A service company surveys sewers for city water boards and builds its own field equipment. It needs a four-wheeled, battery-powered inspection crawler for pipes of 400 mm bore and more, so that nobody has to climb in. The operator sits in a van. He must see every joint square on, reverse by eye, and be warned of a leak into the hull. A dead machine is hauled out by its tether.

The company also surveys 150 mm drains and wants one body for both. Stripped of whatever only large pipes need, that body must pass a 120 mm ring.

The work is wet, gritty and slimy. This is a premium tool: a lost day costs more than a dear part. The maker is a small precision machine shop that can't pay for moulds or patterns, and one fitter builds each crawler by hand.

| Target or limit | Value |
|---|---|
| Volume | 60 a year |
| Length x width x height | up to 450 x 360 x 240 mm |
| Mass, ready to run | up to 16 kg |
| Running time | 3 h at 30 W mean |
| Chargers in use | for 14.8 V packs |
| Speed | 0.4 m/s |
| Pull, without overheating | 60 N |
| Haul-back by the tether | 500 N |
| Clearance over debris | 50 mm |
| Stands with drives off | on a fall of 1 in 10 |
| Camera height in a 400 mm pipe | within 40 mm of the pipe's axis |
| Full turn of the view | within 8 s |
| Focus | from 30 mm to the far end |
| Protection | IP68, at 10 m of water |
| Tether in use | 300 m, 4 mm, one signal pair; plug for an M14 x 1 thread |
| Street locators in use | 32.768 kHz |

---

**What the pipe asks**

I work with a mass of 14.3 kg, so the crawler weighs 140 N. A pull of 60 N then needs a friction of 60 / 140 = 0.43 at the tyres, which slime may not give. Weight is useful here, up to what one person can lift.

Turning on the spot is the hard case for the drives. With a friction of 0.6, a wheelbase of 211 mm and a track of 268 mm, the tyres resist with 0.6 x 140 x 0.106 = 8.9 N m. Each side must push with 8.9 / 0.268 = 33 N, or 3.1 N m at a wheel of 94 mm radius.

**A narrow hull on big wheels**

A wide one-piece chassis would be simplest, but it can't pass the 120 mm ring. I make a hull 60 mm wide and 52 mm high, with the battery on its back and the camera on its nose. The large-pipe parts bolt on: a light pod, a spacer behind the camera, and a geared extension on each flank.

The tyres are stock 200 x 50, 188 mm across as fitted. They can't go straight onto the hull's end axles, which stand 118 mm apart, because they would collide. Each extension carries its wheels 46.7 mm lower and 46.7 mm further out along the crawler. That leaves 23 mm between the tyres and lifts the camera. Both sides drive independently and the crawler steers by skidding, so there are no steering joints to seal.

**From motor to tyre**

Two frameless motors lie across the hull. Each is 28 mm long over its windings, so two abreast would need 56 mm where the body has 48. I set them 59 mm apart along the hull, one for each side. An 18-tooth pinion drives two 41-tooth axle gears, and an idler passes the drive to the third axle.

With those gears alone, 0.25 N m would give about 10 N of pull from both sides, after seal drag. The extensions add 22/18 x 32/13 x 45/16 = 8.46 to 1, which makes 19.3 to 1 in all. At 88% efficiency, less 0.98 N m of estimated seal drag, a side gives 3.3 N m rated and 10.2 N m at the 6 A limit. That covers the skid turn.

A single stage of 8.46 to 1 on the extension's 66 mm centres needs a wheel of 59 mm radius. It would hang 35 mm above the ground before any wall is added. Three stages in a zigzag fit a housing of 31.5 mm radius.

If one wheel takes a side's whole 10.2 N m, the last mesh carries 10.2 / 0.0225 = 453 N. On 5 mm of face, with a form factor of 0.35, that is about 260 MPa. The inner gears are case-hardening steel 16MnCr5. Axles, input pinions and output shafts are hardened stainless 420, because their seals and hexagons meet water.

The output shaft is weakest at its 10 mm hexagon, which has an M6 hole. Two wheels carrying everything put 70 N each 55 mm further out, and skidding adds 42 N at 94 mm. Together that is 7.8 N m, or about 84 MPa in bending. A side's whole 10.2 N m on one wheel adds some 60 MPa in shear, so about 130 MPa in all, against a yield of over 1000 MPa for the hardened steel. Fatigue at the hexagon's root is still to be worked out.

Two spigots locate each extension and one central M24 x 1 retainer holds it. With all the weight on one side and the tyres skidding, the retainer pulls about 1.3 kN. An inside flange on the seal carrier takes that, at 1300 / (3.14 x 25 x 2) = 8 MPa in shear.

**Looking everywhere from one nose**

One wide fixed lens would spread a single analogue picture over the whole pipe. I turn the camera instead: the neck rotates about the crawler's length, and a dome pans across it. Both turn endlessly on slip rings.

Screwed straight onto the nose, the camera would have its centre 49 mm behind the front of the tyres. They would hide the wall beside it, and there it would have to look some 20 degrees forward. A spacer 55 mm long brings the centre 6 mm ahead of them. It screws in between with the same M33 x 1 thread and the same contacts, and comes off for small pipes.

Both joints share most of their pieces. A crossed roller bearing, 20 x 31 x 5, carries the overhang. A 33 rpm gear motor drives 12 teeth on 40, so a full turn takes 6.1 s. It leaves 0.03 x 3.33 x 0.9 - 0.033 = 0.057 N m at the joint, enough to lift 1 kg that hangs 5.8 mm off the axis. A tolerance ring slips at 0.15 N m, so a knock or a hand doesn't strip the gear motor.

On its spacer the camera meets obstacles before the tyres do. With a friction of 0.6 they can push it with 0.6 x 140 = 84 N. Sideways at its front, 160 mm ahead of the nose's joint, that is 13.4 N m. Two of the nose's M3 screws then take about 150 N each, or 30 MPa. The rotating joint's bearing lies 84 mm behind the front and sees 84 + 2 x 7.1 / 0.0255 = 640 N, half of the 1.29 kN it can bear at rest. A knock at full speed brings up to 14.3 x 0.5² / 2 = 1.8 J. Sideways the bearing bears 170 N, so the camera would need at least 10 mm of give, and has hardly any: a yielding bumper must be designed, then tested.

**Energy, light and leads**

Eight 18650 cells hold 8 x 3.45 x 3.7 = 102 Wh at 14.8 V. The pack slides forward in a dovetail onto two sealed contacts, one for the hull and one for the pod, and a sprung bolt latches it. Head lamps and pod take 8 W each, and the reversing lamps beside the rear camera take 8 W.

No lead runs bare outside. The loom lies in a channel in the belly, and four boards stand on the belly lid. Leads to parts that come off are 60 mm longer than their runs, so they can be unplugged beside the body. The locator coil sits in an open notch of the tail, because a closed brass bore would be a shorted turn round it.

**The end that gets hauled**

The tether connector pitches from level to upright, and its yoke yaws 90 degrees each way. Stops keep the pair inside from being twisted off. At 500 N the connector's eye has 36 mm² left, so 14 MPa. The tail plate's four M2.5 screws take 125 N each, or 37 MPa. The floor that their heads are sunk into is only 2 mm thick; its bending must be worked out, and the floor thickened if need be. The pivot stands 8 mm above the lip, so the post also tips; its circlip then sees about 420 N, some 80 MPa on its groove.

**Keeping water out**

Static joints have 1.2 mm O-rings in grooves 0.95 mm deep, squeezed by 21%. Shafts have double-acting seals rated for 11 bar, because the hull is pumped to 1.3 bar over ambient through the tether connector. A fall of that pressure is the leak warning. At 10 m the water presses with 0.98 bar; a filling of 0.7 bar would warn only down to 7 m, and below that the water would push its way in. Before release the hull's joints must be proved at 1.3 bar.

**Bar stock for sixty a year**

Without moulds or patterns, I mill and turn nearly everything from bar, hob the gears and laser-cut the flat pieces. The shells of hull and battery are C360 brass. Aluminium would take two thirds off their weight, and grip with it. The main pieces of camera, pod and swivel are stainless 316. The extensions' housings and covers, the camera's spacer and the rims are anodised aluminium, which keeps the total liftable.

Milling sets the hull's shape: straight pockets from each face, and 5.5 mm corners in bays 42 mm deep. Most dowel pairs sit in a hole and a slot, so their spacing may scatter.

**Build and service**

The motors and gears go in first, then the side plates, deck block, nose and tail. Their leads then hang out of the belly, are plugged into the lid's boards, and the lid closes. Spacer, camera, pod, battery, extensions and wheels follow. In the field a wheel comes off with one bolt, and the battery with a thumb on its knob.

**Against the brief**

- Volume: to be tested. No piece that the shop makes needs a mould or pattern, but the hours for sixty crawlers aren't added up.
- Size: met, 443 x 321 x 214 mm over camera, tyres and pod.
- 120 mm ring: met, about 103 mm with pod, extensions and wheels off. The battery's upper contact then needs a blanking plug, and the axles small wheels; neither is part of this build.
- Mass: met, estimated at 14.3 kg.
- Running time: met with new cells, 102 / 30 = 3.4 h. Once they have aged to 88% of their capacity, only the 3 h are left, and they must be replaced. At full pull the motors alone draw 2 x 2.3 x 13.8 = 63 W, and with the forward lamps the pack lasts about 1.3 h.
- Chargers: voltage met, 14.8 V. A charging lead isn't in the model yet; it must run from the connector of the company's chargers to a plug like the deck's, for the pack's sealed contact.
- Speed: met, 0.5 m/s. It needs 0.11 x 102 + 2.3 x 1.1 = 13.8 V, so a low pack runs slower under load: at 12 V, about 0.42 m/s with cold windings. Hot ones lose more voltage, so 0.4 m/s at full pull from a low pack isn't shown until that is reckoned in.
- Pull: the drives give 2 x 3.26 / 0.094 = 69 N at rated torque. Each winding then sheds 2.3² x 1.1 = 5.8 W, and its temperature in the closed hull must be worked out. Grip in slime is to be tested; below 0.43 the tyres must change.
- Haul-back: not shown for the tail plate's floor; the eye, screws and circlip bear it by calculation, for a pull along the pipe.
- Debris: met, 62 mm.
- Standing on 1 in 10: 14 N of slope against about 21 N of seal drag, to be tested. If run-in seals hold less than the slope, the motors need a brake. There is no brake, only the motors' shorted windings, so on 15 degrees it creeps at about 0.02 m/s.
- Camera height: met, about 16 mm above the axis at 400 mm bore. In a 600 mm pipe it sits some 110 mm low, and there is no lift.
- Joints seen square on: met by calculation. The camera's centre lies 206 mm ahead of the crawler's middle and the tyres reach 200 mm, so it looks straight at the wall all round. At the sides a tyre still covers part of the picture's rear half. The camera meets obstacles before the tyres do; its bearing isn't yet guarded against a knock at full speed.
- Reversing by eye: not met yet. The tether connector stands right behind the rear lens and hides the lower middle of its picture, and the centre too when it tilts up 26 degrees, as drawn. The lens must move aside, clear of it, and the view then be tested.
- Turn of the view: 6.1 s at the motor's 33 rpm; to be tested with the camera's real balance about its axis.
- Focus: met, from 20 mm, by the liquid lens of the bought front camera.
- IP68: to be tested. The leak warning covers the hull down to 10 m, but not the camera, its spacer, the pod, battery or extensions, and the battery case has only 0.8 mm of brass outside its O-ring grooves at the thinnest places.
- Grit and sewage: seal wear, and corrosion where brass meets aluminium, are to be tested, and service intervals set from that.
- Tether: the thread and single pair are met; the picture over 300 m is to be tested.
- Locators: frequency met, range to be tested.
- Cost: not costed.

design.py (build123d, millimetres) builds the pieces and their assembly, and ends with product, the parts list, where each made piece names the folder of its shop programs. Its other words: bodies: what moves as one, the first standing still; joins: how the copies of a body hold; joints: a tree, each at 0 in the pose drawn; stops: copies that meet at the end of a range; couples: gears, screws, belts and cables; rolls: how it runs on the floor; springs: their two ends; cables: drawn only; order: each copy with the way it comes from, and how far; show: about six seconds of the product at work; along: threaded on before the wire is fixed; yearly: how many are made in a year; spec: the ratings, loads, sizes and flows of such a product; drives: what moves each axis; tools: tool points with their payload. Part 1 of 5:

FILE: design.py
"""Battery-powered sewer inspection crawler, large-pipe build: brass tractor, pan-and-rotate camera, light pod, two geared extensions, four pneumatic wheels."""

import math
from functools import cache

from build123d import *
from build123d.topology.shape_core import SkipClean


# ---- Shop standards
PITCH = {1.6: 0.35, 2: 0.4, 2.5: 0.45, 3: 0.5, 4: 0.7, 6: 1.0, 8: 1.25}
CLEAR = {1.6: 1.8, 2: 2.4, 2.5: 2.9, 3: 3.4, 4: 4.5, 6: 6.6}
HEAD_D = {1.6: 3.0, 2: 3.8, 2.5: 4.5, 3: 5.5, 4: 7.0}
HEAD_BORE = {2: 4.2, 2.5: 5.0, 3: 6.0, 4: 7.5}
SUNK_D = {2: 4.5, 2.5: 5.6, 3: 6.72}
KEY_AF = {1.6: 1.5, 2: 1.5, 2.5: 2.0, 3: 2.5, 4: 3.0}
CORD, GROOVE_W, GROOVE_DEPTH, LAND = 1.2, 1.6, 0.95, 0.7  # static O-rings, squeezed 21%
LEAD_IN, PRESS, REAM_ROOM, GLUE_PLAY = 0.3, 0.03, 0.6, 0.05
DOWEL_D, DOWEL_L = 2.5, 6
DOWEL_DEPTH = DOWEL_L / 2 + 0.5  # of a hole or slot that leaves room past its dowel's end
DOWEL_SLOT_W, DOWEL_SLOT_ROOM = 2.52, 0.3  # a slot holds its dowel sideways, and leaves it this room each way along
BEARINGS = {"685": (5, 11, 5), "6701": (12, 18, 4), "6702": (15, 21, 4), "6801": (12, 21, 5), "6902": (15, 28, 7), "CRBT205": (20, 31, 5)}
SEAT_D = {number: outside - 0.01 for number, (_, outside, _) in BEARINGS.items()}  # N7
END_FLOAT = 0.15  # of each shaft between its two bearings
SEALS = {"axle": (12, 18, 3), "input": (15, 21, 3), "output": (15, 24, 5), "camera": (15, 21, 3)}

# ---- Tractor: x from the middle axle, z from the axles' height; "out" is the distance from the centre plane
BODY_END, BODY_TOP, BODY_OUT, FLANK, EDGE_R = 83, 26, 24, 30, 5
AXLE_PITCH = 59
AXLE_XS = (-AXLE_PITCH, 0, AXLE_PITCH)
MOTOR_X = AXLE_PITCH / 2
DECK_FLOOR, DECK_HALF, DOVETAIL = 23.5, 17, 60
DECK_FOOT, DOVETAIL_PLAY = DECK_HALF + (BODY_TOP - DECK_FLOOR) / math.tan(math.radians(DOVETAIL)), 0.1
DECK_POCKETS, DECK_POCKET_W, DECK_POCKET_DEPTH = ((-58, -35), (-21, 21), (35, 77)), 29, 0.5
GEAR_ROOM_R, GEAR_FLOOR, GEAR_OUT = 21.2, 15.5, (16, 21)
MODULE, BACKLASH, MOTOR_TEETH, AXLE_TEETH, MOTOR_SHIFT = 1, 0.08, 18, 41, 0.6  # the axles' teeth are shifted in by as much
STATOR_D, STACK, WINDING, ROTOR_D, ROTOR_BORE = 40, 20, 4, 24.7, 15
STATOR_SEAT, BATTERY_WAY_D, CAMERA_WAY_D = STATOR_D + 0.05, 7, 8
LEAD_SLOT_X, LEAD_SLOT_Z, LEAD_SLOT_W, LEAD_SLOT_FLOOR = (-42, -57), 10, 6, 3.5
LEAD_COVER, LEAD_COVER_T, LEAD_COVER_R, LEAD_COVER_PLAY = ((-61.2, 19.5), (-52, 19.5), (-46, 15), (-41, 15)), 1.5, 2.2, 0.1  # the corners of one half of its recess
LEAD_COVER_SEAT, LEAD_COVER_SCREWS, LEAD_COVER_REACH, AXLE_BOSS_R = GEAR_FLOOR - LEAD_COVER_T, ((-53, -16.3), (-53, 16.3)), 17.8, 6.7  # it reaches over the winding's rim, to that radius
LEAD_GRIP_X, LEAD_RISE_X, PHASE_PITCH = (-52, -49), -55.4, 2  # the motor's leads rise at 45 degrees through their grips
SHAFT_END, ROTOR_SEAT = 27.5, ROTOR_BORE - 0.04
PLATE_SCREW_R = 25.2
PLATE_SCREWS = [(x + k * PLATE_SCREW_R * math.cos(a), up * PLATE_SCREW_R * math.sin(a)) for x in AXLE_XS for k in (-1, 1) for up in (-1, 1) for a in [math.radians(45 if k * x > 0 else 60)]]
PLATE_DOWELS = ((-41, -22.5), (41, -22.5))
RECESS_D, RECESS_FLOOR = 32, 27
CARRIER_D, CARRIER_OUT, CARRIER_THREAD, CARRIER_GROOVE = 25, (22, 32), 24, 24.6
CARRIER_FLANGE_D, CARRIER_DOWEL_R, CARRIER_DOWEL_DEPTH, CARRIER_NOTCH_W = 41, 18.3, 3.5, 2.6  # dowels in the flange's notches bear the retainer's torque
CARRIER_DOWELS = ((0, -CARRIER_DOWEL_R), (0, CARRIER_DOWEL_R))
HEX_AF, AXLE_HEX, AXLE_THREAD = 10, (32.5, 38.5), 9  # the wheel fitting: 10 mm hexagon with an M6 hole
BAY_X, BAY_L, BAY_W, BAY_TOP, BAY_R, CHANNEL_TOP = 64, 24, 18, 18.5, 5.5, -18.5
STATOR_WINDOW_L, STATOR_WINDOW_R, STATOR_WINDOW_TOP = 24, 2.5, -15.5
LID_L, LID_W, LID_T = 161, 34, 2.5
LID_SCREWS = [(k * x, s * 13.5) for x in (14.75, 44.25, 76.5) for k in (-1, 1) for s in (-1, 1)]
LUG_T, LUG_TOP, LUG_HOLE_Z, BOARD_HOLES = 4, -15.5, -18.5, (-7.5, 2.5)
BOARD_W, BOARD_Z, BOARD_T = 22, (-22.5, 16.5), 1.6
PORT_D, PORT_Z, PORT_BUSH_L, END_SEAL_R, WAY_SEAL_R = 14, 8, 8.5, 17, 3.7
NOSE_FACE, NOSE_TIP, NOSE_TOP = -98.5, -116, 33.5
NOSE_SCREWS = [(s * 21.5, k * 21.5) for s in (-1, 1) for k in (-1, 1)]
NOSE_DOWELS, TAIL_DOWELS = ((-8, -21), (8, -21)), ((-27.3, 13), (27.3, 13))
SOCKET_THREAD, SOCKET_DEPTH, INSERT_D = 33, 11, 18
BLOCK_STEP, BLOCK_LEDGE, BLOCK_TOP, BLOCK_HALF, HUMP_R, WAY_X = -76, 29, 34, 25, 9, -69
BLOCK_EDGE_R = 3
BLOCK_SCREWS = [(x, s * 12.5) for x in (-79.5, -63.5) for s in (-1, 1)]
TAIL_JOINT, TAIL_FACE, TAIL_TIP, LIP_TOP, TAIL_FLOOR = 89, 96, 122, -8, 85
LIP_R, TAIL_TAPER, TAIL_TIP_HALF, TAIL_TIP_R = 4, 108, 14, 8
TAIL_SCREWS = [(s * 24.7, k * 20.5) for s in (-1, 1) for k in (-1, 1)]
TAIL_SCREW_SEAT, NOSE_SCREW_SEAT, PLATE_SCREW_SEAT, BLOCK_SCREW_SEAT = 92.4, -94, 27.5, 26.5
TAIL_PLATE_SCREWS = [(s * 12.3, k * 5.5) for s in (-1, 1) for k in (-1, 1)]
REAR_EYE_Z, REAR_LAMP_Y, WINDOW_PLATE_T = 12.5, 17.7, 1.2
WINDOW_SCREWS = ((-9, 7.5), (9, 7.5))
WINDOW_D, WINDOW_T, EYE_D, EYE_L, LAMP_DEPTH = 9.5, 1.2, 8, 8, 2.6
REAR_RING_D, REAR_RING_T, REAR_RING_BORE, REAR_RING_FLARE = 11.5, 2, 7, 1.2
SONDE_AT, SONDE_D, SONDE_X = (18, -13.5), 10, (TAIL_FACE, 116)
SONDE_FOOT = (6, 3)  # plastic, so that the winding lies wholly outside the brass
LATCH_X, LATCH_HOLE_D, LATCH_HOLE_DEPTH = 92.5, 4.3, 3  # the latched battery gives 0.2
SWIVEL_X, YOKE_R, CHEEK_R, CHEEK_FOOT, CHEEK_SCREW_SEAT = 108.5, 12, 6.5, -3.5, -1
CHEEK_SCREWS = ((-7, 6.3), (7, 6.3))
POST_D, POST_STEP, POST_END_D, POST_SEAT, POST_END, POST_GROOVE, POST_PLAY = 15, -13, 10, -15, -17, -12.2, 0.05
CLIP_ROOM_D, PLUG_Z, TETHER_WAY_Z, YOKE_FLOOR, TENON_W = 18, (-22.3, -20), -18.2, -6.3, 10.4
PLUG_FLANGE_D, PLUG_FLANGE_T, PLUG_FLAT, PLUG_GROOVE, PLUG_SCREWS = 30, 2, 4, -21.9, ((0, -11.8), (0, 11.8))
EYELET_D, EYELET_BORE, EYELET_L, EYELET_RADII = 6, 2.2, 2.4, (1.6, 0.7)
SLEEVE_D, SLEEVE_BORE, YOKE_SLEEVE, PIVOT_SLEEVE_R, PIVOT_SLEEVE_END = 2.1, 1.3, (2.3, 16.2), 2.3, 8
YOKE_WAY_D, YOKE_WAY_Y, YOKE_WAY_LEAN, YOKE_WAY_L = 2, 1.2, 35, 18  # from the post's end up into the fixed cheek
YOKE_SPOT_D, YOKE_SPOT_L = 2.5, 4  # a spot face square to the way, on which its drill starts
STOP_R, STOP_RISE, STOP_GROOVE, PIN_GRIP = 9.6, 1, (2.7, 1.1), 0.02
YAW_RANGE, PITCH_RANGE = 90, (0, 90)
TONGUE_W, TONGUE_R, BARREL_D, CONNECTOR_L, SWIVEL_TILT = 6, 6, 15, 25, 26
PIN_D, PIN_END, PIN_BORE, PIN_GROOVE, PIN_SEATS, HEEL = 6, 7.7, 2, 5.3, (9.7, 8.2), (-3, -1.5)
TONGUE_L, CONNECTOR_FLOOR, TETHER_THREAD, TETHER_THREAD_L, WAY_D, PIVOT_PLAY = 12.4, 18, 14, 5, 3, 0.05
FORK_HALF = TONGUE_W / 2 + PIVOT_PLAY

# ---- Sockets on the boards: the middle of each one's mouth, the way it faces, and +1 on top or -1 below
SOCKETS = {
    "battery": (3.6, 16, 90, -1), "dimmer": (-7, 14, 90, -1), "camera": (7, PORT_Z, 0, 1), "harness": (7, PORT_Z, 0, -1),
    "drives": (-1.5, -9, 270, 1), "tail": (-6, -10, 270, -1), "loom": (-2.5, -9, 270, 1), "bus": (-4.5, -9, 270, 1),
    "phases": (6.7, LEAD_SLOT_Z - PHASE_PITCH / 2, 0, 1), "halls": (6, -LEAD_SLOT_Z, 0, 1),
    "ring": (-6, 1.4, 0, 1), "gearmotor": (9.5, 9.2, 270, 1), "eyes": (-5.3, -11.4, 0, 1)}
POWER_WIRE, FEED_WIRE, LOOM_WIRE, SIGNAL_WIRE = 1.3, 1.1, 0.95, 0.39  # AWG 20, 22, 24 and 32, to suit their plugs
FLAT_SIGNAL, PAIR_HALF, LINER_BORE = 0.7, 0.25, 2.4

# ---- Battery
BATTERY_X, CASE_X, BATTERY_W, BATTERY_Z, BATTERY_R = (-60, 96), (-57, 89), 50, (26.1, 68), 14
GRIP_X, GRIP_Z, GRIP_R, GRIP_DEPTH = (-36, 66), 50.5, 5, 2.8
CELL_Z, CELL_ROOM, CELL_PITCH, CELL_L, TAB_T, PAD_T, PROTECTION_T = 46, 38, 18.6, 65, 0.2, 2, 3
CELL_D, CELL_BUTTON, BARRIER_W, BARRIER_T, CELL_RING = 18.4, 1.2, 36, 0.3, (9, 17.5, 0.3)
LAYER_PITCH, CELL_SLEEVE_T = CELL_D + BARRIER_T, 0.2  # barrier and sleeve leave room for 18650 cells of the largest size, 18.6
CAP_SCREWS = [(s * 22.9, z) for s in (-1, 1) for z in (31, 54)]
CAP_SCREW_SEATS = (-58, 92.2)
CONTACT_D, CONTACT_L, CONTACT_ZS, CAP_CHAMFER = 10, 4, (35, 54), 1
BUSH_D, CAP_SPIGOT, DOCK_PLAY, DOVETAIL_NOSE, DOVETAIL_LEAD = 14, 1, 0.05, 16.5, 9
BUSH_LIP, BUSH_LIP_ROOT, BUSH_LIP_RISE = (11, 13), 1, 0.8  # the two lips press the battery against its latch with some 30 N
CONTACT_NOSE_D, CONTACT_NOSE_L, CONTACT_GROOVE, CONTACT_SOCKET_L, TETHER_SOCKET_BORE = 8, 4.5, 1.8, 6.5, (7, 2)
KNOB_Z, KNOB_D, KNOB_T, KNOB_DISH = 36, 13, 4, (7, 1)
LATCH_D, LATCH_BITE, LATCH_STROKE, LATCH_TOP, LATCH_FLAT, LATCH_TIP, KNOB_NECK_D, KNOB_PLAY = 4, 2.3, 2.8, 40, 1.4, 1.2, 5, 0.1
COIL_D, COIL_WIRE, COIL_TURNS, COIL_FREE, COIL_FITTED = 3.7, 0.4, 12, 16.5, 12  # 2.3 N at rest and 3.8 N lifted

# ---- Light pod
POD_X = (-95, -90.5, -80, -38)  # face, behind the bezel, behind the lens block, tip of the wings
POD_END_R, POD_TOP, POD_WAIST, BEZEL_CHAMFER, POD_PLAY = 14, 73, 37.5, 1, 0.3
LENSES = ((-32, 43.5), (-12, 57), (12, 57), (32, 43.5))
LENS_D, GLASS_D, GLASS_T = 19, 21, 2
POD_FACE_SCREWS = ((-25.5, 58), (0, 66), (25.5, 58), (-17, 42.5), (0, 47.5), (17, 42.5))
POD_SCREW_X, POD_SCREW_Y, POD_SCREW_SEAT, POD_FACE_SEAT = -70, 17.5, 64, -92.9
POD_BOARD_INSET, POD_DRIVER_ROOM, POD_DRIVER_Z, POD_DRIVER_DEPTH, POD_WAY_D = 3.6, (18, 13), 56.5, 3.5, 6
HOLDER_W, HOLDER_R, HOLDER_L, HOLDER_BOSS, HOLDER_SCREW = 18, 3, 6, (16, 3), 6.8  # the square flange round the pod's contact
POD_WASHER_T, HEAT_PAD_T, BEZEL_SEAL_D = 0.3, 0.4, 5.3
POD_BOARD_BACK = POD_X[2] + POD_WASHER_T + BOARD_T
POD_FLOOR = POD_BOARD_BACK + HEAT_PAD_T

# ---- Camera: x and z from the ball's centre
BALL_X, CAMERA_Z, BALL_R = -206, 11.5, 30
NECK_TOP, NECK_END, GAP = 2, 41, 0.3
COLLAR, CONE_R = (29, 39), 22
WAIST_X, WAIST_Y, WAIST_R = 26, 22.5, 7
BASE_STEP, BASE_SEAT, BASE_END, SPANNER_HOLE = 8.5, 11.5, 19.5, (1.8, 2)  # behind the neck
SPACER_L, SPACER_D, SPACER_WAIST, SPACER_BORE, SPACER_COLLARS = 55, 44, 30, 14, (5, 15)  # between nose and camera; the collars' lengths, rear and front
SHELF_Z, LENS_FACE, LAMP_FACE, LENS_Z, LAMP_AT = 5, -23.8, -19, 12.2, (13.3, 11)
LENS_BOSS_HALF, LENS_BOSS_R = 6.5, 1.5
FOCUS_EYE_L = 10  # the front camera, with its liquid lens
DOME_ROOM_R, DOME_ROOM_TOP, DOME_ROOM_FRONT, DOME_ROOM_CORNER, DOME_SCREW_SEATS = 20.8, 17, -13.5, 3.5, (3.5, 11.6)
FLANGE_D, FLANGE_T, FLANGE_SCREW_R, ACCESS_D = 55, 3, 24.6, 5
CUP, CUP_PLAY = ((20.2, 6.8), (17.2, 9.7), (13.5, 13.5)), 0.5  # radius and depth of the spindle's steps under its flange
RACE_TOP, RACE_END, RACE_SHOULDERS = 3.4, 8.4, (11.2, 13.3)  # the crossed roller bearing, and the radii that touch only its inner or its outer ring
POST_TOP, COLLAR_SHORT = 9.2, 0.2  # the collar stands on the post, and ends so far short of the inner ring's top
STEM_PILOT, STEM_THREAD, STEM_PITCH, STEM_STEPS, SUN_HUB_AF, SUN_HUB_SOCKET, SUN_HUB_FLOOR = 11, 10, 0.75, (11.2, 12.3, 16.3), 7, 4, 10.3
FINE_MODULE, SUN_TEETH, PINION_TEETH, SHIFT, FINE_BACKLASH = 0.5, 40, 12, 0.3, 0.05
PINION_R, PINION_Z, SHAFT_FLAT = FINE_MODULE * (SUN_TEETH + PINION_TEETH) / 2, (-2.4, -0.2), 0.9
SUN_Z, SUN_BORE, CLUTCH_D, PINION_ROOM = (-2.6, -0.2), 16, 15, (8, 4.5, 2.8)
MOTOR_PLATE_T, MOTOR_PLATE_SCREW_R, MOTOR_PLATE_ANGLES, SKIRT_GAP = 2, 17.6, (55, 125, 235, 305), 16.4
GEARMOTOR_D, GEARMOTOR_L, GEARMOTOR_SCREW, GEARMOTOR_SHAFT, GEARMOTOR_BOSS = 15, 15, 5.5, 2.5, 5
GEARMOTOR_ROOM = (GEARMOTOR_D + 2 * GAP, MOTOR_PLATE_T + GEARMOTOR_L + GAP)
SLIP_RING_D, SLIP_RING_L, SLIP_RING_TOP, STUB_D, STUB_END, CORE_SLEEVE_L, CAMERA_PLUG_T = 6.5, 12, 2.5, 2.5, 14.5, 5.8, 2.2
RING_PITCH, SPRING_PIN_D = 1.5, 0.7  # the camera plug's rings are 1.1 wide
HOME_ANGLE, HOME_SWITCH, HOME_MAGNET = 107, (17.85, 3, 6), (19.2, 2, 1)  # radius at which each lies, diameter and length
CAMERA_BOARD_SCREWS, CAMERA_BOARD_LIFT, CAMERA_BOARD_T = ((0, -MOTOR_PLATE_SCREW_R), (0, MOTOR_PLATE_SCREW_R)), 2, 1.0
PAN_STEPS, PAN_GROOVE, DIMPLE = ((45.5, 7), (44, 12.5), (31, 16.5)), -11, (1, 1.1)  # the O-ring lies on the smaller step, so it passes clear of the lock screws' holes
NECK_ROOM, NECK_WAY_D, NECK_WAY_Z, NECK_WAY_END, NECK_PLUG, NECK_PLUGS = 7, 6, -15.3, 14, (10, 5.5, 2), ((2, -7.5), (2, -1.5))
PAN_Z = NECK_TOP + GAP
BOWL = ((FLANGE_D + 2 * GAP, NECK_TOP - FLANGE_T), (PAN_STEPS[0][0], NECK_TOP - PAN_STEPS[0][1]), (PAN_STEPS[1][0], PAN_Z - PAN_STEPS[1][1]), (40, -18.5), (28, -23.5))  # diameters and floors
PAN_ANGLE, ROLL_CLOCK, LOCK_ANGLES, LOCK_Z, LOCK_L, LOCK_THREAD = 12, 30, (-60, 60), -3, 6, 8
BUMPER_X, BUMPER_R, BUMPER_BOTTOM, BUMPER_SCREWS, BUMPER_SCREW_SEAT, BUMPER_THREAD = -6.5, 30.5, -9.5, (120, 180, 240), 31.2, 4.5
BUMPER_CHAMFER, BUMPER_PIN_D, BUMPER_PINS = 1.5, 2.5, ((-31.3, -11.5), (-31.3, 11.5))

# ---- Extensions: x along the crawler, y up from the axles, z out from the centre plane
# Three stages; each pinion's teeth are shifted out, and its wheel's in by as much
INPUT_TEETH, LAY_WHEEL_TEETH, INPUT_SHIFT = 18, 22, 0.2
LAY_TEETH, WHEEL_TEETH, LAY_SHIFT = 13, 32, 0.4
IDLER_TEETH, OUTPUT_TEETH, IDLER_SHIFT = 16, 45, 0.5
OUTPUT_U, SLOPE, LAY_ANGLE = 66, 45, 20  # the shafts between input and output lie in a zigzag
CENTRES = [MODULE * teeth / 2 for teeth in (INPUT_TEETH + LAY_WHEEL_TEETH, LAY_TEETH + WHEEL_TEETH, IDLER_TEETH + OUTPUT_TEETH)]
DROP = OUTPUT_U * math.sin(math.radians(SLOPE))
WHEEL_X = AXLE_PITCH + OUTPUT_U * math.cos(math.radians(SLOPE))
INPUT_R, OUTPUT_R, ARCH_TOP, ARCH_FOOT, BEVEL, BEVEL_END = 23.5, 31.5, -46.5, (84, -68), 2.5, 44
HOUSING_OUT, COVER_OUT, BOSS_OUT, BOSS_D, COVER_SCREW_SEAT = 48, 57, 75.5, 41, 54.4
TRAIN_FLOOR, INNER_GEARS, OUTER_GEARS, TRAIN_ROOF, TRAIN_ROOM, LAY_SEAT, IDLER_SEAT = 41, (41.5, 44.5), (45, 50), 50.5, (15, 12.3, 17.1, 23.4), 10, 12
INPUT_SEAL_OUT, OUTPUT_BEARING_OUT, GEAR_HUB_END = 33.3, 62, 56.5  # the input seal's outer lip runs 1.3 in from the end of its track
COVER_SCREWS = ((-19.5, 0), (9.5, -20.8), (9.5, 20.8), (48.5, -25.6), (48.5, 25.6), (OUTPUT_U + 27.5, 0))
COVER_DOWELS = ((OUTPUT_U + 12, -25), (OUTPUT_U + 12, 25))
OUTPUT_HEX, OUTPUT_THREAD, OUTPUT_BORE, KEY, KEY_L, KEY_OUT, KEY_SEAT, KEYWAY = (79, 87), 12, 12.02, 4, 10, 50.5, 3.5, 7.8  # DIN 6885 key
RETAINER_D, RETAINER_HEAD, RETAINER_OUT, RETAINER_AF, RETAINER_GROOVE = 31.5, 40, (28.3, 51), 17, 42
RETAINER_ROOF, RETAINER_THREAD, RETAINER_DISH, RETAINER_SOCKET = 39, 6, 47.5, 5.5
HEX_PLAY, CHIP_ROOM, INPUT_SOCKET = 0.1, 1.5, (32.6, 39)

# ---- Wheels
TYRE_R, TYRE_HALF, KNOB, TREAD_PITCHES, TYRE_WALL = 94, 24.8, 2.7, 30, 3.2  # stock 200 x 50 tyre
BEAD_RIB_R, BEAD_RIB, KNOB_DIMPLE = 55.5, (1.2, 0.6), (2.4, 1)  # the rib's width and height; the dimple's diameter and depth
HUB_D, HUB_FLANGE_D, HUB_OUT, PILOT_D, HUB_SOCKET = 30, 80, (76.5, 107, 111), 60, (OUTPUT_HEX[0], OUTPUT_HEX[1] + 0.5)
SPRING_OUT, SPRING_T, SPRING_D, PAWL_Y, PAWL_ROOT, PAWL_L, PAWL_RISE, PAWL_BEND_R = 112.6, 0.3, 56, (9.7, 13), -8.5, 11.5, 14.5, 2
TOOL_STOP_D, TOOL_STOP_W, TOOL_STOP_OUT = 31.4, 18.6, 114.7  # the wheel tool lands here, with the pawls pressed down 1.1
RIM_OUT, RIM_FLANGE_D, RIM_FLANGE_T, BEAD_D, WELL_D, WELL_FLOOR = (115, 157), 102, 4, 92, 84, 118
RIM_PAD_D, RIM_PAD_OUT, RIM_EYE_D, RIM_SCREW_R, RIM_SCREWS, RIM_SCREW_SEAT, RIM_CHAMFER = 64, 120, 32, 24, 5, 117, 0.8
BOLT_AF, BOLT_HEAD, BOLT_L, BOLT_THREAD = 19, (115, 119.5), 38, 14
VALVE_D, VALVE_HOLE, VALVE_OUT, VALVE_R, VALVE_TIP, VALVE_ANGLES = 7.7, 8.5, 131, 33, 151, (14, 46, 130, 220)  # thread 8V1
VALVE_BASE = (24, 1.5)  # width and thickness of the patch that it is vulcanised to
TYRE_OUT = (RIM_OUT[0] + RIM_OUT[1] - RIM_FLANGE_T) / 2
AXLE_Z = TYRE_R + DROP

UP, DOWN, FORE, AFT = (0, 0, 1), (0, 0, -1), (-1, 0, 0), (1, 0, 0)
STANDING = (Align.CENTER, Align.CENTER, Align.MIN)


# ---------------------------------------------------------------- Sketches and features that many pieces share
def polar(radius, angle):
    return radius * math.cos(math.radians(angle)), radius * math.sin(math.radians(angle))


def circle_of(radius, count, first=0):
    return [polar(radius, first + 360 * k / count) for k in range(count)]


def touching(point, radius, side):
    """Where a line from the point touches the circle about the origin; side is +1 for the tangent that lies anticlockwise."""
    return polar(radius, math.degrees(math.atan2(point[1], point[0]) + side * math.acos(radius / math.hypot(*point))))


def across(x):
    """The plane square to X at x, with its own x along Y and its own y along Z."""
    return Plane.YZ.offset(x)


def level(z):
    return Plane.XY.offset(z)


def half_section(*corners):
    """The half section of a turned piece from corners (r, z); a third number chamfers that corner."""
    points = []
    for before, corner, after in zip(corners[-1:] + corners[:-1], corners, corners[1:] + corners[:1]):
        here = Vector(corner[:2])
        points += [here + (Vector(other[:2]) - here).normalized() * corner[2] for other in (before, after)] if len(corner) > 2 else [here]
    return Plane.XZ * Face(Wire.make_polygon(points))


def ring_groove(radius, z):
    """The corners of an O-ring's groove in a shaft, from z up."""
    root = radius - GROOVE_DEPTH + 0.03
    return (radius, z), (root, z), (root, z + GROOVE_W), (radius, z + GROOVE_W)


def rods(points, way, d, length, mode=Mode.ADD):
    with Locations(*[Plane(origin=point, z_dir=way) for point in points]):
        Cylinder(d / 2, length, align=STANDING, mode=mode)


def holes(points, way, d, depth, lead_in=0.0):
    rods(points, way, d, depth, Mode.SUBTRACT)
    if lead_in:
        with Locations(*[Plane(origin=point, z_dir=way) for point in points]):
            Cone(d / 2 + lead_in, d / 2, lead_in, align=STANDING, mode=Mode.SUBTRACT)


def tapped(points, way, size, depth):
    """Blind tapped holes: the thread, and the tap drill two pitches deeper."""
    holes(points, way, size, depth)
    holes(points, way, size - PITCH[size], depth + 2 * PITCH[size])


def reamed(points, way, d, depth):
    """Blind reamed holes, with the drill a little deeper."""
    holes(points, way, d, depth)
    holes(points, way, d - 0.2, depth + REAM_ROOM)


def hole_and_slot(points, way):
    """For a pair of dowels that stand fast in the mating piece: a reamed hole, and a slot that points at it."""
    hole, other = (Vector(point) for point in points)
    reamed([hole], way, DOWEL_D, DOWEL_DEPTH)
    prism(slot((-DOWEL_SLOT_ROOM, 0), (DOWEL_SLOT_ROOM, 0), DOWEL_SLOT_W), Plane(origin=other, x_dir=other - hole, z_dir=way), DOWEL_DEPTH, Mode.SUBTRACT)


def counterbored(seats, way, size, length, sunk):
    """Holes for cap screws; seats are where the heads bear."""
    holes(seats, way, CLEAR[size], length)
    holes(seats, -Vector(way), HEAD_BORE[size], sunk)


def countersunk(points, way, size, length):
    holes(points, way, CLEAR[size], length, lead_in=(SUNK_D[size] - CLEAR[size]) / 2)


def bearing_seats(points, way, number, sunk=None):
    """Blind seats, relieved under the inner ring."""
    _, outside, width = BEARINGS[number]
    holes(points, way, SEAT_D[number], sunk or width, LEAD_IN)
    holes(points, way, outside - 3, (sunk or width) + 0.5)


def grown(outline, by):
    return Face(outline.outer_wire().offset_2d(by))


def disc(radius, centre=(0, 0)):
    return Pos(centre) * Face(Wire.make_circle(radius))


def seal_groove(outline, plane, into):
    """An O-ring's groove round an opening; into is +1 or -1 along the plane's normal."""
    band = grown(outline, LAND + GROOVE_W).cut(grown(outline, LAND))
    extrude(plane * band, GROOVE_DEPTH, dir=plane.z_dir * into, mode=Mode.SUBTRACT)


def prism(outline, plane, length, mode=Mode.ADD):
    extrude(plane * outline, abs(length), dir=plane.z_dir * math.copysign(1, length), mode=mode)


def polygon(*points):
    return Face(Wire.make_polygon(points))


def hexagon(across_flats):
    return polygon(*circle_of(across_corners(across_flats) / 2, 6))


def across_corners(across_flats):
    return across_flats / math.cos(math.radians(30))


def rounded_box(width, height, radius, centre=(0, 0)):
    with BuildSketch() as sketch:
        RectangleRounded(width, height, radius)
    return Pos(centre) * sketch.face()


def slot(a, b, width):
    with BuildSketch() as sketch:
        SlotCenterPoint((Vector(a) + Vector(b)) / 2, b, width)
    return sketch.face()


def tip_radius(teeth, module=MODULE, shift=0.0):
    return module * (teeth / 2 + 1 + shift)


def cut_teeth(teeth, z0, z1, module=MODULE, shift=0.0, backlash=BACKLASH):
    """Cuts the gaps of a 20 degree involute spur gear; a tooth stands on +X."""
    pressure = math.radians(20)
    pitch_r = module * teeth / 2
    base, root, tip = pitch_r * math.cos(pressure), pitch_r - module * (1.25 - shift), tip_radius(teeth, module, shift) + 0.05
    thickness = module * (math.pi / 2 + 2 * shift * math.tan(pressure)) - backlash

    def flank(r, side):
        roll = math.acos(min(base / r, 1))
        half = thickness / 2 / pitch_r + math.tan(pressure) - pressure - math.tan(roll) + roll
        return Vector(polar(r, side * (180 / teeth - math.degrees(half))))

    start = max(base, root + 0.1 * module)
    edges = [Edge.make_line(flank(root, -1), flank(root, 1)), Edge.make_three_point_arc(flank(tip, -1), (tip + 0.2, 0), flank(tip, 1))]
    for side in (-1, 1):
        edges += [Edge.make_line(flank(root, side), flank(start, side)), Edge.make_three_point_arc(*(flank(r, side) for r in (start, 0.6 * start + 0.4 * tip, tip)))]
    gap = Solid.extrude(level(z0) * Face(Wire(edges)), (0, 0, z1 - z0))
    with PolarLocations(0, teeth, start_angle=180 / teeth):
        add(gap, mode=Mode.SUBTRACT)


def meshing(angle, teeth, toward, other_teeth):
    """The angle at which a gear stands that meshes with one standing at angle; toward points from that one to it."""
    return toward + 180 - (180 - teeth * (toward - angle)) / other_teeth


# ---------------------------------------------------------------- Tractor
def on_flank(side, points, out):
    """Points of a flank (x, z) in the tractor; side is -1 on the left, and the right flank is the left one turned end for end."""
    return [(-side * x, side * out, z) for x, z in points]


def flank_plane(side, out):
    return Plane(origin=(0, side * out, 0), x_dir=(-side, 0, 0), z_dir=(0, side, 0))


def on_end(x, points):
    return [(x, y, z) for y, z in points]


def on_level(z, points):
    return [(x, y, z) for x, y in points]


@cache
def gear_room():
    with BuildSketch() as sketch:
        with GridLocations(MOTOR_X, 0, 5, 1):
            Circle(GEAR_ROOM_R)
        fillet([v for v in sketch.vertices() if abs(v.Y) > 5], 5)
    return sketch.face()


def belly_opening():
    return rounded_box(2 * BAY_X + BAY_L, BAY_W, BAY_R)


@cache
def lead_cover_recess():
    """Lies over both lead slots, and leaves a boss round the axle's bearing."""
    with BuildSketch() as sketch:
        Polygon(*((x, -z) for x, z in LEAD_COVER), *reversed(LEAD_COVER), align=None)
        add(disc(AXLE_BOSS_R, (-AXLE_PITCH, 0)), mode=Mode.SUBTRACT)
        fillet([v for v in sketch.vertices() if v.X < LEAD_COVER[-1][0] - 1 and abs(v.Y) > 1], LEAD_COVER_R)
    return sketch.face()


def tail_room():
    return rounded_box(46, 38.4, 9, (0, -1))


def dovetail(play=0.0):
    half, rise = DECK_HALF - play, play / math.tan(math.radians(DOVETAIL))
    return polygon((play + rise - DECK_FOOT, DECK_FLOOR + play), (DECK_FOOT - play - rise, DECK_FLOOR + play), (half, BODY_TOP), (half, BODY_TOP + 0.5), (-half, BODY_TOP + 0.5), (-half, BODY_TOP))


def make_body():
    with BuildPart() as part:
        Box(2 * BODY_END, 2 * BODY_OUT, 2 * BODY_TOP)
        prism(dovetail(), across(-BODY_END), 2 * BODY_END, Mode.SUBTRACT)
        for x0, x1 in DECK_POCKETS:
            prism(rounded_box(x1 - x0, DECK_POCKET_W, 2.5, ((x0 + x1) / 2, 0)), level(DECK_FLOOR), -DECK_POCKET_DEPTH, Mode.SUBTRACT)
        # Belly: the lid's recess, the cable channel and a bay for boards at each end
        lid_seat = LID_T - BODY_TOP
        prism(rounded_box(LID_L + 0.2, LID_W + 0.2, 4.1), level(-BODY_TOP), LID_T, Mode.SUBTRACT)
        prism(belly_opening(), level(lid_seat), CHANNEL_TOP - lid_seat, Mode.SUBTRACT)
        seal_groove(belly_opening(), level(lid_seat), 1)
        tapped(on_level(lid_seat, LID_SCREWS), UP, 2.5, 6.2)
        for side in (-1, 1):
            inward, face = (0, -side, 0), flank_plane(side, BODY_OUT)
            prism(rounded_box(BAY_L, BAY_W, BAY_R, (side * BAY_X, 0)), level(lid_seat), BAY_TOP - lid_seat, Mode.SUBTRACT)
            # Gear room, stator seat, the leads' way and the axles' inner bearings
            prism(gear_room(), face, GEAR_FLOOR - BODY_OUT, Mode.SUBTRACT)
            seal_groove(gear_room(), face, -1)
            motor = on_flank(side, [(-MOTOR_X, 0)], GEAR_FLOOR)
            holes(motor, inward, STATOR_SEAT, GEAR_FLOOR + STACK / 2, LEAD_IN)
            holes(motor, inward, STATOR_D - 1.5, 2 * GEAR_FLOOR)
            # The seat opens into the cable channel by a window with upright ends, which leaves no feather edge
            prism(rounded_box(STATOR_WINDOW_L, BAY_W, STATOR_WINDOW_R, (side * MOTOR_X, 0)), level(CHANNEL_TOP), STATOR_WINDOW_TOP - CHANNEL_TOP, Mode.SUBTRACT)
            for z in (-LEAD_SLOT_Z, LEAD_SLOT_Z):
                prism(slot(*((x, z) for x in LEAD_SLOT_X), LEAD_SLOT_W), flank_plane(side, GEAR_FLOOR), LEAD_SLOT_FLOOR - GEAR_FLOOR, Mode.SUBTRACT)
            prism(lead_cover_recess(), flank_plane(side, GEAR_FLOOR), -LEAD_COVER_T, Mode.SUBTRACT)
            tapped(on_flank(side, LEAD_COVER_SCREWS, LEAD_COVER_SEAT), inward, 2, 4.7)
            bearing_seats(on_flank(side, [(x, 0) for x in AXLE_XS], GEAR_FLOOR), inward, "685")
            tapped(on_flank(side, PLATE_SCREWS, BODY_OUT), inward, 2.5, 5.4)
            reamed(on_flank(side, PLATE_DOWELS, BODY_OUT), inward, DOWEL_D, DOWEL_DEPTH)
            # A port for the loom in each end
            holes([(side * BODY_END, 0, PORT_Z)], (-side, 0, 0), PORT_D, 10)
            seal_groove(disc(END_SEAL_R), across(side * BODY_END), -side)
        tapped(on_end(-BODY_END, NOSE_SCREWS), AFT, 3, 6)
        reamed(on_end(-BODY_END, NOSE_DOWELS), AFT, DOWEL_D, DOWEL_L / 2)
        tapped(on_end(BODY_END, TAIL_PLATE_SCREWS), FORE, 2.5, 6.8)
        tapped(on_level(DECK_FLOOR, BLOCK_SCREWS), DOWN, 2.5, 5.8)
        holes([(WAY_X, 0, DECK_FLOOR)], DOWN, BATTERY_WAY_D, DECK_FLOOR - BAY_TOP)
        seal_groove(disc(WAY_SEAL_R, (WAY_X, 0)), level(DECK_FLOOR), -1)
    return part.part


def lead_cover_outline():
    return grown(lead_cover_recess(), -LEAD_COVER_PLAY).cut(disc(LEAD_COVER_REACH, (-MOTOR_X, 0)))


def make_lead_cover():
    """Flush with the gear room's floor, it shuts the motor's leads off from the axle's gear."""
    with BuildPart() as part:
        prism(lead_cover_outline(), level(0), LEAD_COVER_T)
        countersunk(on_level(LEAD_COVER_T, LEAD_COVER_SCREWS), DOWN, 2, LEAD_COVER_T)
    return part.part


def make_side_plate():
    with BuildPart() as part:
        with Locations((0, 0, BODY_OUT)):
            Box(2 * BODY_END, 2 * BODY_TOP, FLANK - BODY_OUT, align=STANDING)
        fillet(part.edges().filter_by(Axis.X).group_by(Axis.Z)[-1], EDGE_R)
        axles = [(x, 0) for x in AXLE_XS]
        holes(on_level(BODY_OUT, axles), UP, CARRIER_D, FLANK - BODY_OUT, LEAD_IN)
        holes(on_level(FLANK, axles), DOWN, RECESS_D, FLANK - RECESS_FLOOR, LEAD_IN)
        bearing_seats(on_level(BODY_OUT, [(-MOTOR_X, 0), (MOTOR_X, 0)]), UP, "685", SHAFT_END - BODY_OUT)
        counterbored(on_level(PLATE_SCREW_SEAT, PLATE_SCREWS), DOWN, 2.5, 4, 3)
        hole_and_slot(on_level(BODY_OUT, PLATE_DOWELS), UP)
        reamed(on_level(BODY_OUT, CARRIER_DOWELS), UP, DOWEL_D, CARRIER_DOWEL_DEPTH)
    return part.part


def make_belly_lid():
    with BuildPart() as part:
        prism(rounded_box(LID_L, LID_W, 4), level(-BODY_TOP), LID_T)
        for side in (-1, 1):
            prism(rounded_box(20, LUG_T, 1, (side * BAY_X, 0)), level(LID_T - BODY_TOP), LUG_TOP + BODY_TOP - LID_T)
            holes([(side * BAY_X + k * x, -LUG_T / 2, LUG_HOLE_Z) for x in BOARD_HOLES for k in (-1, 1)], (0, 1, 0), 2, LUG_T)
        countersunk(on_level(-BODY_TOP, LID_SCREWS), UP, 2.5, LID_T)
    return part.part


def make_seal_carrier():
    inner, outer = CARRIER_OUT
    seat, body, thread, bearing_end = SEAT_D["6701"] / 2, (CARRIER_D + PRESS) / 2, CARRIER_THREAD / 2, inner + BEARINGS["6701"][2]
    seal_floor = outer - SEALS["axle"][2] - 0.5
    with BuildPart() as part:
        revolve(half_section(
            (seat, inner, LEAD_IN), (CARRIER_FLANGE_D / 2, inner, LEAD_IN), (CARRIER_FLANGE_D / 2, BODY_OUT), (body, BODY_OUT), *ring_groove(body, CARRIER_GROOVE),
            (body, RECESS_FLOOR, 0.2), (thread - 0.7, RECESS_FLOOR), (thread - 0.7, RECESS_FLOOR + 1.6), (thread, RECESS_FLOOR + 1.6), (thread, outer, 0.6),
            (seat, outer, LEAD_IN), (seat, seal_floor), (seat - 1.2, seal_floor), (seat - 1.2, bearing_end), (seat, bearing_end)), Axis.Z)
        for side in (-1, 1):
            prism(slot((0, side * (CARRIER_DOWEL_R - DOWEL_SLOT_ROOM)), (0, side * CARRIER_FLANGE_D / 2), CARRIER_NOTCH_W), level(inner), BODY_OUT - inner, Mode.SUBTRACT)
    return part.part


def make_axle():
    tip, corner, (z0, z1) = tip_radius(AXLE_TEETH, shift=-MOTOR_SHIFT), across_corners(HEX_AF) / 2, GEAR_OUT
    with BuildPart() as part:
        revolve(half_section(
            (0, GEAR_FLOOR - 5), (2.5, GEAR_FLOOR - 5, LEAD_IN), (2.5, GEAR_FLOOR + END_FLOAT), (3.4, GEAR_FLOOR + END_FLOAT), (3.4, z0), (tip, z0), (tip, z1), (6.9, z1), (6.9, CARRIER_OUT[0]),
            (6, CARRIER_OUT[0]), (6, AXLE_HEX[0] - 0.4), (corner, AXLE_HEX[0]), (corner, AXLE_HEX[1], 0.7), (0, AXLE_HEX[1])), Axis.Z)
        cut_teeth(AXLE_TEETH, z0, z1, shift=-MOTOR_SHIFT)
        prism(disc(7).cut(hexagon(HEX_AF)), level(AXLE_HEX[0]), 7, Mode.SUBTRACT)
        tapped([(0, 0, AXLE_HEX[1])], DOWN, 6, AXLE_THREAD)
    return part.part


def make_motor_shaft():
    tip, seat, (z0, z1) = tip_radius(MOTOR_TEETH, shift=MOTOR_SHIFT), ROTOR_SEAT / 2, GEAR_OUT
    with BuildPart() as part:
        revolve(half_section(
            (0, -SHAFT_END), (2.5, -SHAFT_END, LEAD_IN), (2.5, -z0), (3.4, -z0), (3.4, 0.3 - z0), (seat, 0.3 - z0, 0.5), (seat, STACK / 2), (8.3, STACK / 2), (8.3, z0),
            (tip, z0), (tip, z1), (3.4, z1), (3.4, SHAFT_END - 5 - END_FLOAT), (2.5, SHAFT_END - 5 - END_FLOAT), (2.5, SHAFT_END, LEAD_IN), (0, SHAFT_END)), Axis.Z)
        cut_teeth(MOTOR_TEETH, z0, z1, shift=MOTOR_SHIFT)
    return part.part


def make_motor_idler():
    tip, seat, (z0, z1) = tip_radius(MOTOR_TEETH, shift=MOTOR_SHIFT), SEAT_D["685"] / 2, GEAR_OUT
    with BuildPart() as part:
        revolve(half_section((seat, z0, LEAD_IN), (tip, z0), (tip, z1 + 0.8), (4.5, z1 + 0.8), (4.5, z1), (seat, z1)), Axis.Z)
        cut_teeth(MOTOR_TEETH, z0, z1 + 0.8, shift=MOTOR_SHIFT)
    return part.part


def tractor_section():
    return rounded_box(2 * FLANK, 2 * BODY_TOP, EDGE_R)


def make_nose():
    with BuildPart() as part:
        prism(tractor_section(), across(-BODY_END), NOSE_TIP + BODY_END)
        prism(polygon((-25, BODY_TOP), (25, BODY_TOP), (12, NOSE_TOP), (-12, NOSE_TOP)), across(-BODY_END), NOSE_FACE + BODY_END)
        # The lip cradles the camera when that is screwed on without its spacer, and is a skid below
        prism(polygon((NOSE_FACE, 40), (NOSE_FACE, 0), (NOSE_TIP, -11), (NOSE_TIP, -21), (-106, -BODY_TOP), (-106, -30), (-120, -30), (-120, 40)), Plane.XZ.offset(-FLANK), 2 * FLANK, Mode.SUBTRACT)
        holes([(NOSE_FACE, 0, CAMERA_Z)], FORE, 2 * BALL_R + 1.2, 20)
        for side in (-1, 1):
            prism(polygon((-102, side * FLANK), (NOSE_TIP, side * 18), (NOSE_TIP, side * FLANK)), level(-BODY_TOP), 2 * BODY_TOP, Mode.SUBTRACT)
        socket = [(NOSE_FACE, 0, CAMERA_Z)]
        holes(socket, AFT, SOCKET_THREAD, SOCKET_DEPTH - 2)
        holes(socket, AFT, SOCKET_THREAD - 1, SOCKET_DEPTH)
        holes(socket, AFT, INSERT_D, SOCKET_DEPTH + 2)
        holes(socket, AFT, CAMERA_WAY_D, 20)
        seal_groove(disc(SOCKET_THREAD / 2 + 0.3, (0, CAMERA_Z)), across(NOSE_FACE), 1)
        counterbored(on_end(NOSE_SCREW_SEAT, NOSE_SCREWS), AFT, 3, 11, 25)
        hole_and_slot(on_end(-BODY_END, NOSE_DOWELS), FORE)
    return part.part


def make_contact_block():
    rear, low = BATTERY_X[0], BODY_TOP + 0.1
    with BuildPart() as part:
        prism(rounded_box(rear + BODY_END, 2 * (DECK_HALF - DOCK_PLAY), 1, ((rear - BODY_END) / 2, 0)), level(DECK_FLOOR), low - DECK_FLOOR)
        prism(polygon((-BODY_END, low), (rear, low), (rear, BLOCK_TOP), (BLOCK_STEP, BLOCK_TOP), (BLOCK_STEP, BLOCK_LEDGE), (-BODY_END, BLOCK_LEDGE)), Plane.XZ.offset(-BLOCK_HALF), 2 * BLOCK_HALF)
        fillet(part.edges().filter_by(Axis.Z).filter_by_position(Axis.X, BLOCK_STEP, BLOCK_STEP), 1)  # clear of the pod's milled corners
        prism(rounded_box(2 * BLOCK_HALF, 2 * BLOCK_TOP, BLOCK_EDGE_R), across(rear), -BODY_END - rear, Mode.INTERSECT)
        prism(slot((0, CONTACT_ZS[0] - 20), (0, CONTACT_ZS[0]), 2 * HUMP_R) & polygon((-20, BLOCK_TOP), (20, BLOCK_TOP), (20, 50), (-20, 50)), across(rear), BLOCK_STEP - rear)
        holes([(rear, 0, CONTACT_ZS[0])], FORE, BUSH_D, CONTACT_L)
        holes([(rear, 0, CONTACT_ZS[0])], FORE, BATTERY_WAY_D, rear - WAY_X + BATTERY_WAY_D / 2 + 0.5)
        holes([(WAY_X, 0, DECK_FLOOR)], UP, BATTERY_WAY_D, CONTACT_ZS[0] - DECK_FLOOR)
        counterbored(on_level(BLOCK_SCREW_SEAT, BLOCK_SCREWS), DOWN, 2.5, 4, 8)
        holes([(POD_SCREW_X, s * POD_SCREW_Y, BLOCK_TOP) for s in (-1, 1)], DOWN, 4, 11)
    return part.part


def make_tail_plate():
    with BuildPart() as part:
        prism(tractor_section(), across(BODY_END), TAIL_JOINT - BODY_END)
        prism(dovetail(), across(BODY_END), TAIL_JOINT - BODY_END, Mode.SUBTRACT)
        prism(tail_room(), across(TAIL_JOINT), TAIL_FLOOR - TAIL_JOINT, Mode.SUBTRACT)
        seal_groove(tail_room(), across(TAIL_JOINT), -1)
        holes([(BODY_END, 0, PORT_Z)], AFT, PORT_D, 3)
        countersunk(on_end(TAIL_FLOOR, TAIL_PLATE_SCREWS), FORE, 2.5, 3)
        holes(on_end(TAIL_JOINT, TAIL_SCREWS), FORE, 3, TAIL_JOINT - BODY_END)
        reamed(on_end(TAIL_JOINT, TAIL_DOWELS), FORE, DOWEL_D, DOWEL_L / 2)
    return part.part


def window_plate_outline():
    with BuildSketch() as sketch:
        add(slot(*rear_eyes()[::2], WINDOW_D + 2))
        Polygon((-15, 4.5), (15, 4.5), (20, 10), (-20, 10), align=None)
        fillet(sketch.vertices().group_by(Axis.Y)[0], 3)
    return sketch.face()


def rear_eyes():
    return [(y, REAR_EYE_Z) for y in (-REAR_LAMP_Y, 0, REAR_LAMP_Y)]

def make_tail_block():
    with BuildPart() as part:
        with BuildSketch(Plane.XZ.offset(-FLANK)) as profile:
            Polygon((TAIL_JOINT, -BODY_TOP), (110, -BODY_TOP), (118, -22), (TAIL_TIP, -14), (TAIL_TIP, LIP_TOP), (TAIL_FACE, LIP_TOP), (TAIL_FACE, BODY_TOP), (TAIL_JOINT, BODY_TOP), align=None)
            fillet([v for v in profile.vertices() if (v.X, v.Y) == (TAIL_FACE, LIP_TOP)], LIP_R)
        extrude(amount=2 * FLANK)
        prism(tractor_section(), across(TAIL_JOINT), TAIL_TIP - TAIL_JOINT, Mode.INTERSECT)
        with BuildSketch(level(-BODY_TOP)) as plan:
            Polygon((TAIL_JOINT, -FLANK), (TAIL_TAPER, -FLANK), (TAIL_TIP, -TAIL_TIP_HALF), (TAIL_TIP, TAIL_TIP_HALF), (TAIL_TAPER, FLANK), (TAIL_JOINT, FLANK), align=None)
            fillet(plan.vertices().group_by(Axis.X)[-1], TAIL_TIP_R)
        extrude(amount=2 * BODY_TOP, dir=UP, mode=Mode.INTERSECT)
        prism(dovetail(), across(TAIL_JOINT), TAIL_FACE - TAIL_JOINT, Mode.SUBTRACT)
        counterbored(on_end(TAIL_SCREW_SEAT, TAIL_SCREWS), FORE, 3, 4, 30)
        hole_and_slot(on_end(TAIL_JOINT, TAIL_DOWELS), AFT)
        holes([(LATCH_X, 0, DECK_FLOOR)], DOWN, LATCH_HOLE_D, LATCH_HOLE_DEPTH)
        # Rear camera between two lamps
        window_seat = TAIL_FACE - WINDOW_PLATE_T - WINDOW_T
        prism(grown(window_plate_outline(), 0.1), across(TAIL_FACE), -WINDOW_PLATE_T, Mode.SUBTRACT)
        holes(on_end(TAIL_FACE, rear_eyes()), FORE, WINDOW_D + 0.1, TAIL_FACE - window_seat)
        holes(on_end(window_seat, rear_eyes()), FORE, EYE_D + 0.1, LAMP_DEPTH)
        holes(on_end(window_seat, rear_eyes()), FORE, 3, 6)
        holes([(window_seat, 0, REAR_EYE_Z)], FORE, EYE_D + 0.1, 6)
        tapped(on_end(TAIL_FACE - WINDOW_PLATE_T, WINDOW_SCREWS), FORE, 2, 3.5)
        # The sonde lies in an open notch, so that the brass is no shorted turn round it
        prism(slot(SONDE_AT, (SONDE_AT[0], 20), SONDE_D + 0.1), across(TAIL_FACE), TAIL_TIP - TAIL_FACE, Mode.SUBTRACT)
        holes(on_end(TAIL_FACE, [SONDE_AT]), FORE, SONDE_FOOT[0] + 0.1, SONDE_FOOT[1])
        holes(on_end(TAIL_FACE, [SONDE_AT]), FORE, 3, 8)
        # Swivel seat, and the way for the tether's pair
        holes([(SWIVEL_X, 0, LIP_TOP)], UP, 2 * YOKE_R + 0.6, 5)
        holes([(SWIVEL_X, 0, LIP_TOP)], DOWN, POST_D, LIP_TOP - POST_STEP + 0.1, LEAD_IN)
        holes([(SWIVEL_X, 0, LIP_TOP)], DOWN, POST_END_D, LIP_TOP - POST_SEAT)
        reamed([(SWIVEL_X, -STOP_R, LIP_TOP)], DOWN, DOWEL_D - PIN_GRIP, DOWEL_L - STOP_RISE)
        holes([(SWIVEL_X, 0, POST_SEAT)], DOWN, CLIP_ROOM_D - 1, 13)
        holes([(SWIVEL_X, 0, PLUG_Z[0])], DOWN, PLUG_FLANGE_D + 0.4, 5)
        holes([(SWIVEL_X, 0, PLUG_Z[0])], UP, CLIP_ROOM_D, PLUG_Z[1] + 0.1 - PLUG_Z[0], LEAD_IN)
        tapped([(SWIVEL_X + x, y, PLUG_Z[0]) for x, y in PLUG_SCREWS], UP, 2, 4.3)
        holes([(TAIL_JOINT, 0, TETHER_WAY_Z)], AFT, 3, SWIVEL_X - TAIL_JOINT)
    return part.part


def make_window_plate():
    with BuildPart() as part:
        prism(window_plate_outline(), level(0), WINDOW_PLATE_T)
        holes(on_level(0, rear_eyes()), UP, EYE_D + 0.6, WINDOW_PLATE_T)
        holes(on_level(0, WINDOW_SCREWS), UP, CLEAR[2], WINDOW_PLATE_T)
    return part.part


def make_rear_ring():
    """Stands round the rear camera's window, with its spigot in the window plate."""
    spigot, bore = (EYE_D + 0.4) / 2, REAR_RING_BORE / 2
    with BuildPart() as part:
        revolve(half_section((bore, 0.1 - WINDOW_PLATE_T), (spigot, 0.1 - WINDOW_PLATE_T, 0.2), (spigot, 0), (REAR_RING_D / 2, 0), (REAR_RING_D / 2, REAR_RING_T, LEAD_IN), (bore, REAR_RING_T, REAR_RING_FLARE)), Axis.Z)
    return part.part


def make_swivel_plug():
    """Two screws free it, and lay the post's circlip and the tether's pair open; the flat keeps its flange inside the lip's slope."""
    (seat, top), spigot, flange, face = PLUG_Z, (CLIP_ROOM_D - POST_PLAY) / 2, PLUG_FLANGE_D / 2, PLUG_Z[0] - PLUG_FLANGE_T
    with BuildPart() as part:
        revolve(half_section((0, face), (flange, face), (flange, seat), (spigot, seat), *ring_groove(spigot, PLUG_GROOVE), (spigot, top), (0, top)), Axis.Z)
        with Locations((PLUG_FLAT, 0, face)):
            Box(flange, 2 * flange, PLUG_FLANGE_T, align=(Align.MIN, Align.CENTER, Align.MIN), mode=Mode.SUBTRACT)
        countersunk(on_level(face, PLUG_SCREWS), UP, 2, PLUG_FLANGE_T)
    return part.part


def cheek_outline():
    """The cheeks from the side: round over the pivot, and sloping down to the yoke's rim."""
    corner = (YOKE_R, CHEEK_FOOT)
    x, z = touching(corner, CHEEK_R, 1)
    with BuildSketch() as sketch:
        with BuildLine():
            ThreePointArc((x, z), (0, CHEEK_R), (-x, z))
            Polyline((-x, z), (-YOKE_R, CHEEK_FOOT), (-YOKE_R, POST_END), (YOKE_R, POST_END), corner, (x, z))
        make_face()
    return sketch.face()


def yoke_way(length):
    """The point so far up the slanting way for the tether's pair."""
    y, z = polar(length, 90 + YOKE_WAY_LEAN)
    return Vector(0, YOKE_WAY_Y + y, POST_END + z)


def make_swivel_yoke():
    """The post and the fixed cheek, inside which the tether's pair and the pump's air pass."""
    post, end, clip, base = (POST_D - POST_PLAY) / 2, (POST_END_D - POST_PLAY) / 2, POST_SEAT - 1.1, LIP_TOP + 0.05
    with BuildPart() as part:
        revolve(half_section(
            (0, POST_END), (end, POST_END, LEAD_IN), (end, clip), (4.8, clip), (4.8, POST_SEAT), (end, POST_SEAT), (end, POST_STEP), (post, POST_STEP, 0.2), *ring_groove(post, POST_GROOVE),
            (post, base), (YOKE_R, base), (YOKE_R, CHEEK_R), (0, CHEEK_R)), Axis.Z)
        prism(cheek_outline(), Plane.XZ.offset(-YOKE_R), 2 * YOKE_R, Mode.INTERSECT)
        with Locations((0, 0, YOKE_FLOOR)):
            Box(30, 2 * FORK_HALF, 15, align=STANDING, mode=Mode.SUBTRACT)
        # Seat of the loose cheek, with a slot for its tenon, through which the tongue comes in
        with Locations((0, YOKE_R / 2, CHEEK_FOOT)):
            Box(30, YOKE_R, 15, align=STANDING, mode=Mode.SUBTRACT)
            Box(TENON_W, YOKE_R, 2 * (CHEEK_FOOT - YOKE_FLOOR), mode=Mode.SUBTRACT)
        holes(on_level(CHEEK_FOOT, CHEEK_SCREWS), DOWN, 2, CHEEK_FOOT - base)
        reamed([(0, -FORK_HALF, 0)], (0, -1, 0), PIN_D, PIN_SEATS[0] - FORK_HALF)
        holes([(0, -FORK_HALF, 0)], (0, -1, 0), PIN_D, LEAD_IN, LEAD_IN)
        holes([(0, 0, POST_END)], UP, EYELET_D, EYELET_L)  # for the eyelet, through which the pair comes in on the post's axis
        for d, length in ((YOKE_SPOT_D, YOKE_SPOT_L), (YOKE_WAY_D, YOKE_WAY_L)):
            holes([yoke_way(-1)], yoke_way(1) - yoke_way(0), d, length + 1)
        # The stop pin runs in this groove, so that the leads can't be twisted off
        width, depth = STOP_GROOVE
        with BuildSketch(level(base)):
            with BuildLine():
                swing = YAW_RANGE - math.degrees((width - DOWEL_D) / 2 / STOP_R)
                track = CenterArc((0, 0), STOP_R, -90 - swing, 2 * swing)
            SlotArc(track, width)
        extrude(amount=depth, dir=UP, mode=Mode.SUBTRACT)
    return part.part


def make_swivel_cheek():
    """Slides onto the pivot pin and shuts it in; the tenon bears the tether's pull."""
    width, depth = TENON_W - DOCK_PLAY, CHEEK_FOOT - YOKE_FLOOR - 0.1
    with BuildPart() as part:
        rods([(0, 0, CHEEK_FOOT - depth)], UP, 2 * YOKE_R, CHEEK_R - CHEEK_FOOT + depth)
        prism(cheek_outline(), Plane.XZ.offset(-YOKE_R), YOKE_R - FORK_HALF, Mode.INTERSECT)
        for side in (-1, 1):
            with Locations((side * (YOKE_R + width) / 2, 0, CHEEK_FOOT - depth)):
                Box(YOKE_R, 2 * YOKE_R, depth, align=STANDING, mode=Mode.SUBTRACT)
        reamed([(0, FORK_HALF, 0)], (0, 1, 0), PIN_D, PIN_SEATS[1] - FORK_HALF)
        counterbored(on_level(CHEEK_SCREW_SEAT, CHEEK_SCREWS), DOWN, 2, CHEEK_SCREW_SEAT - CHEEK_FOOT, CHEEK_R)
    return part.part
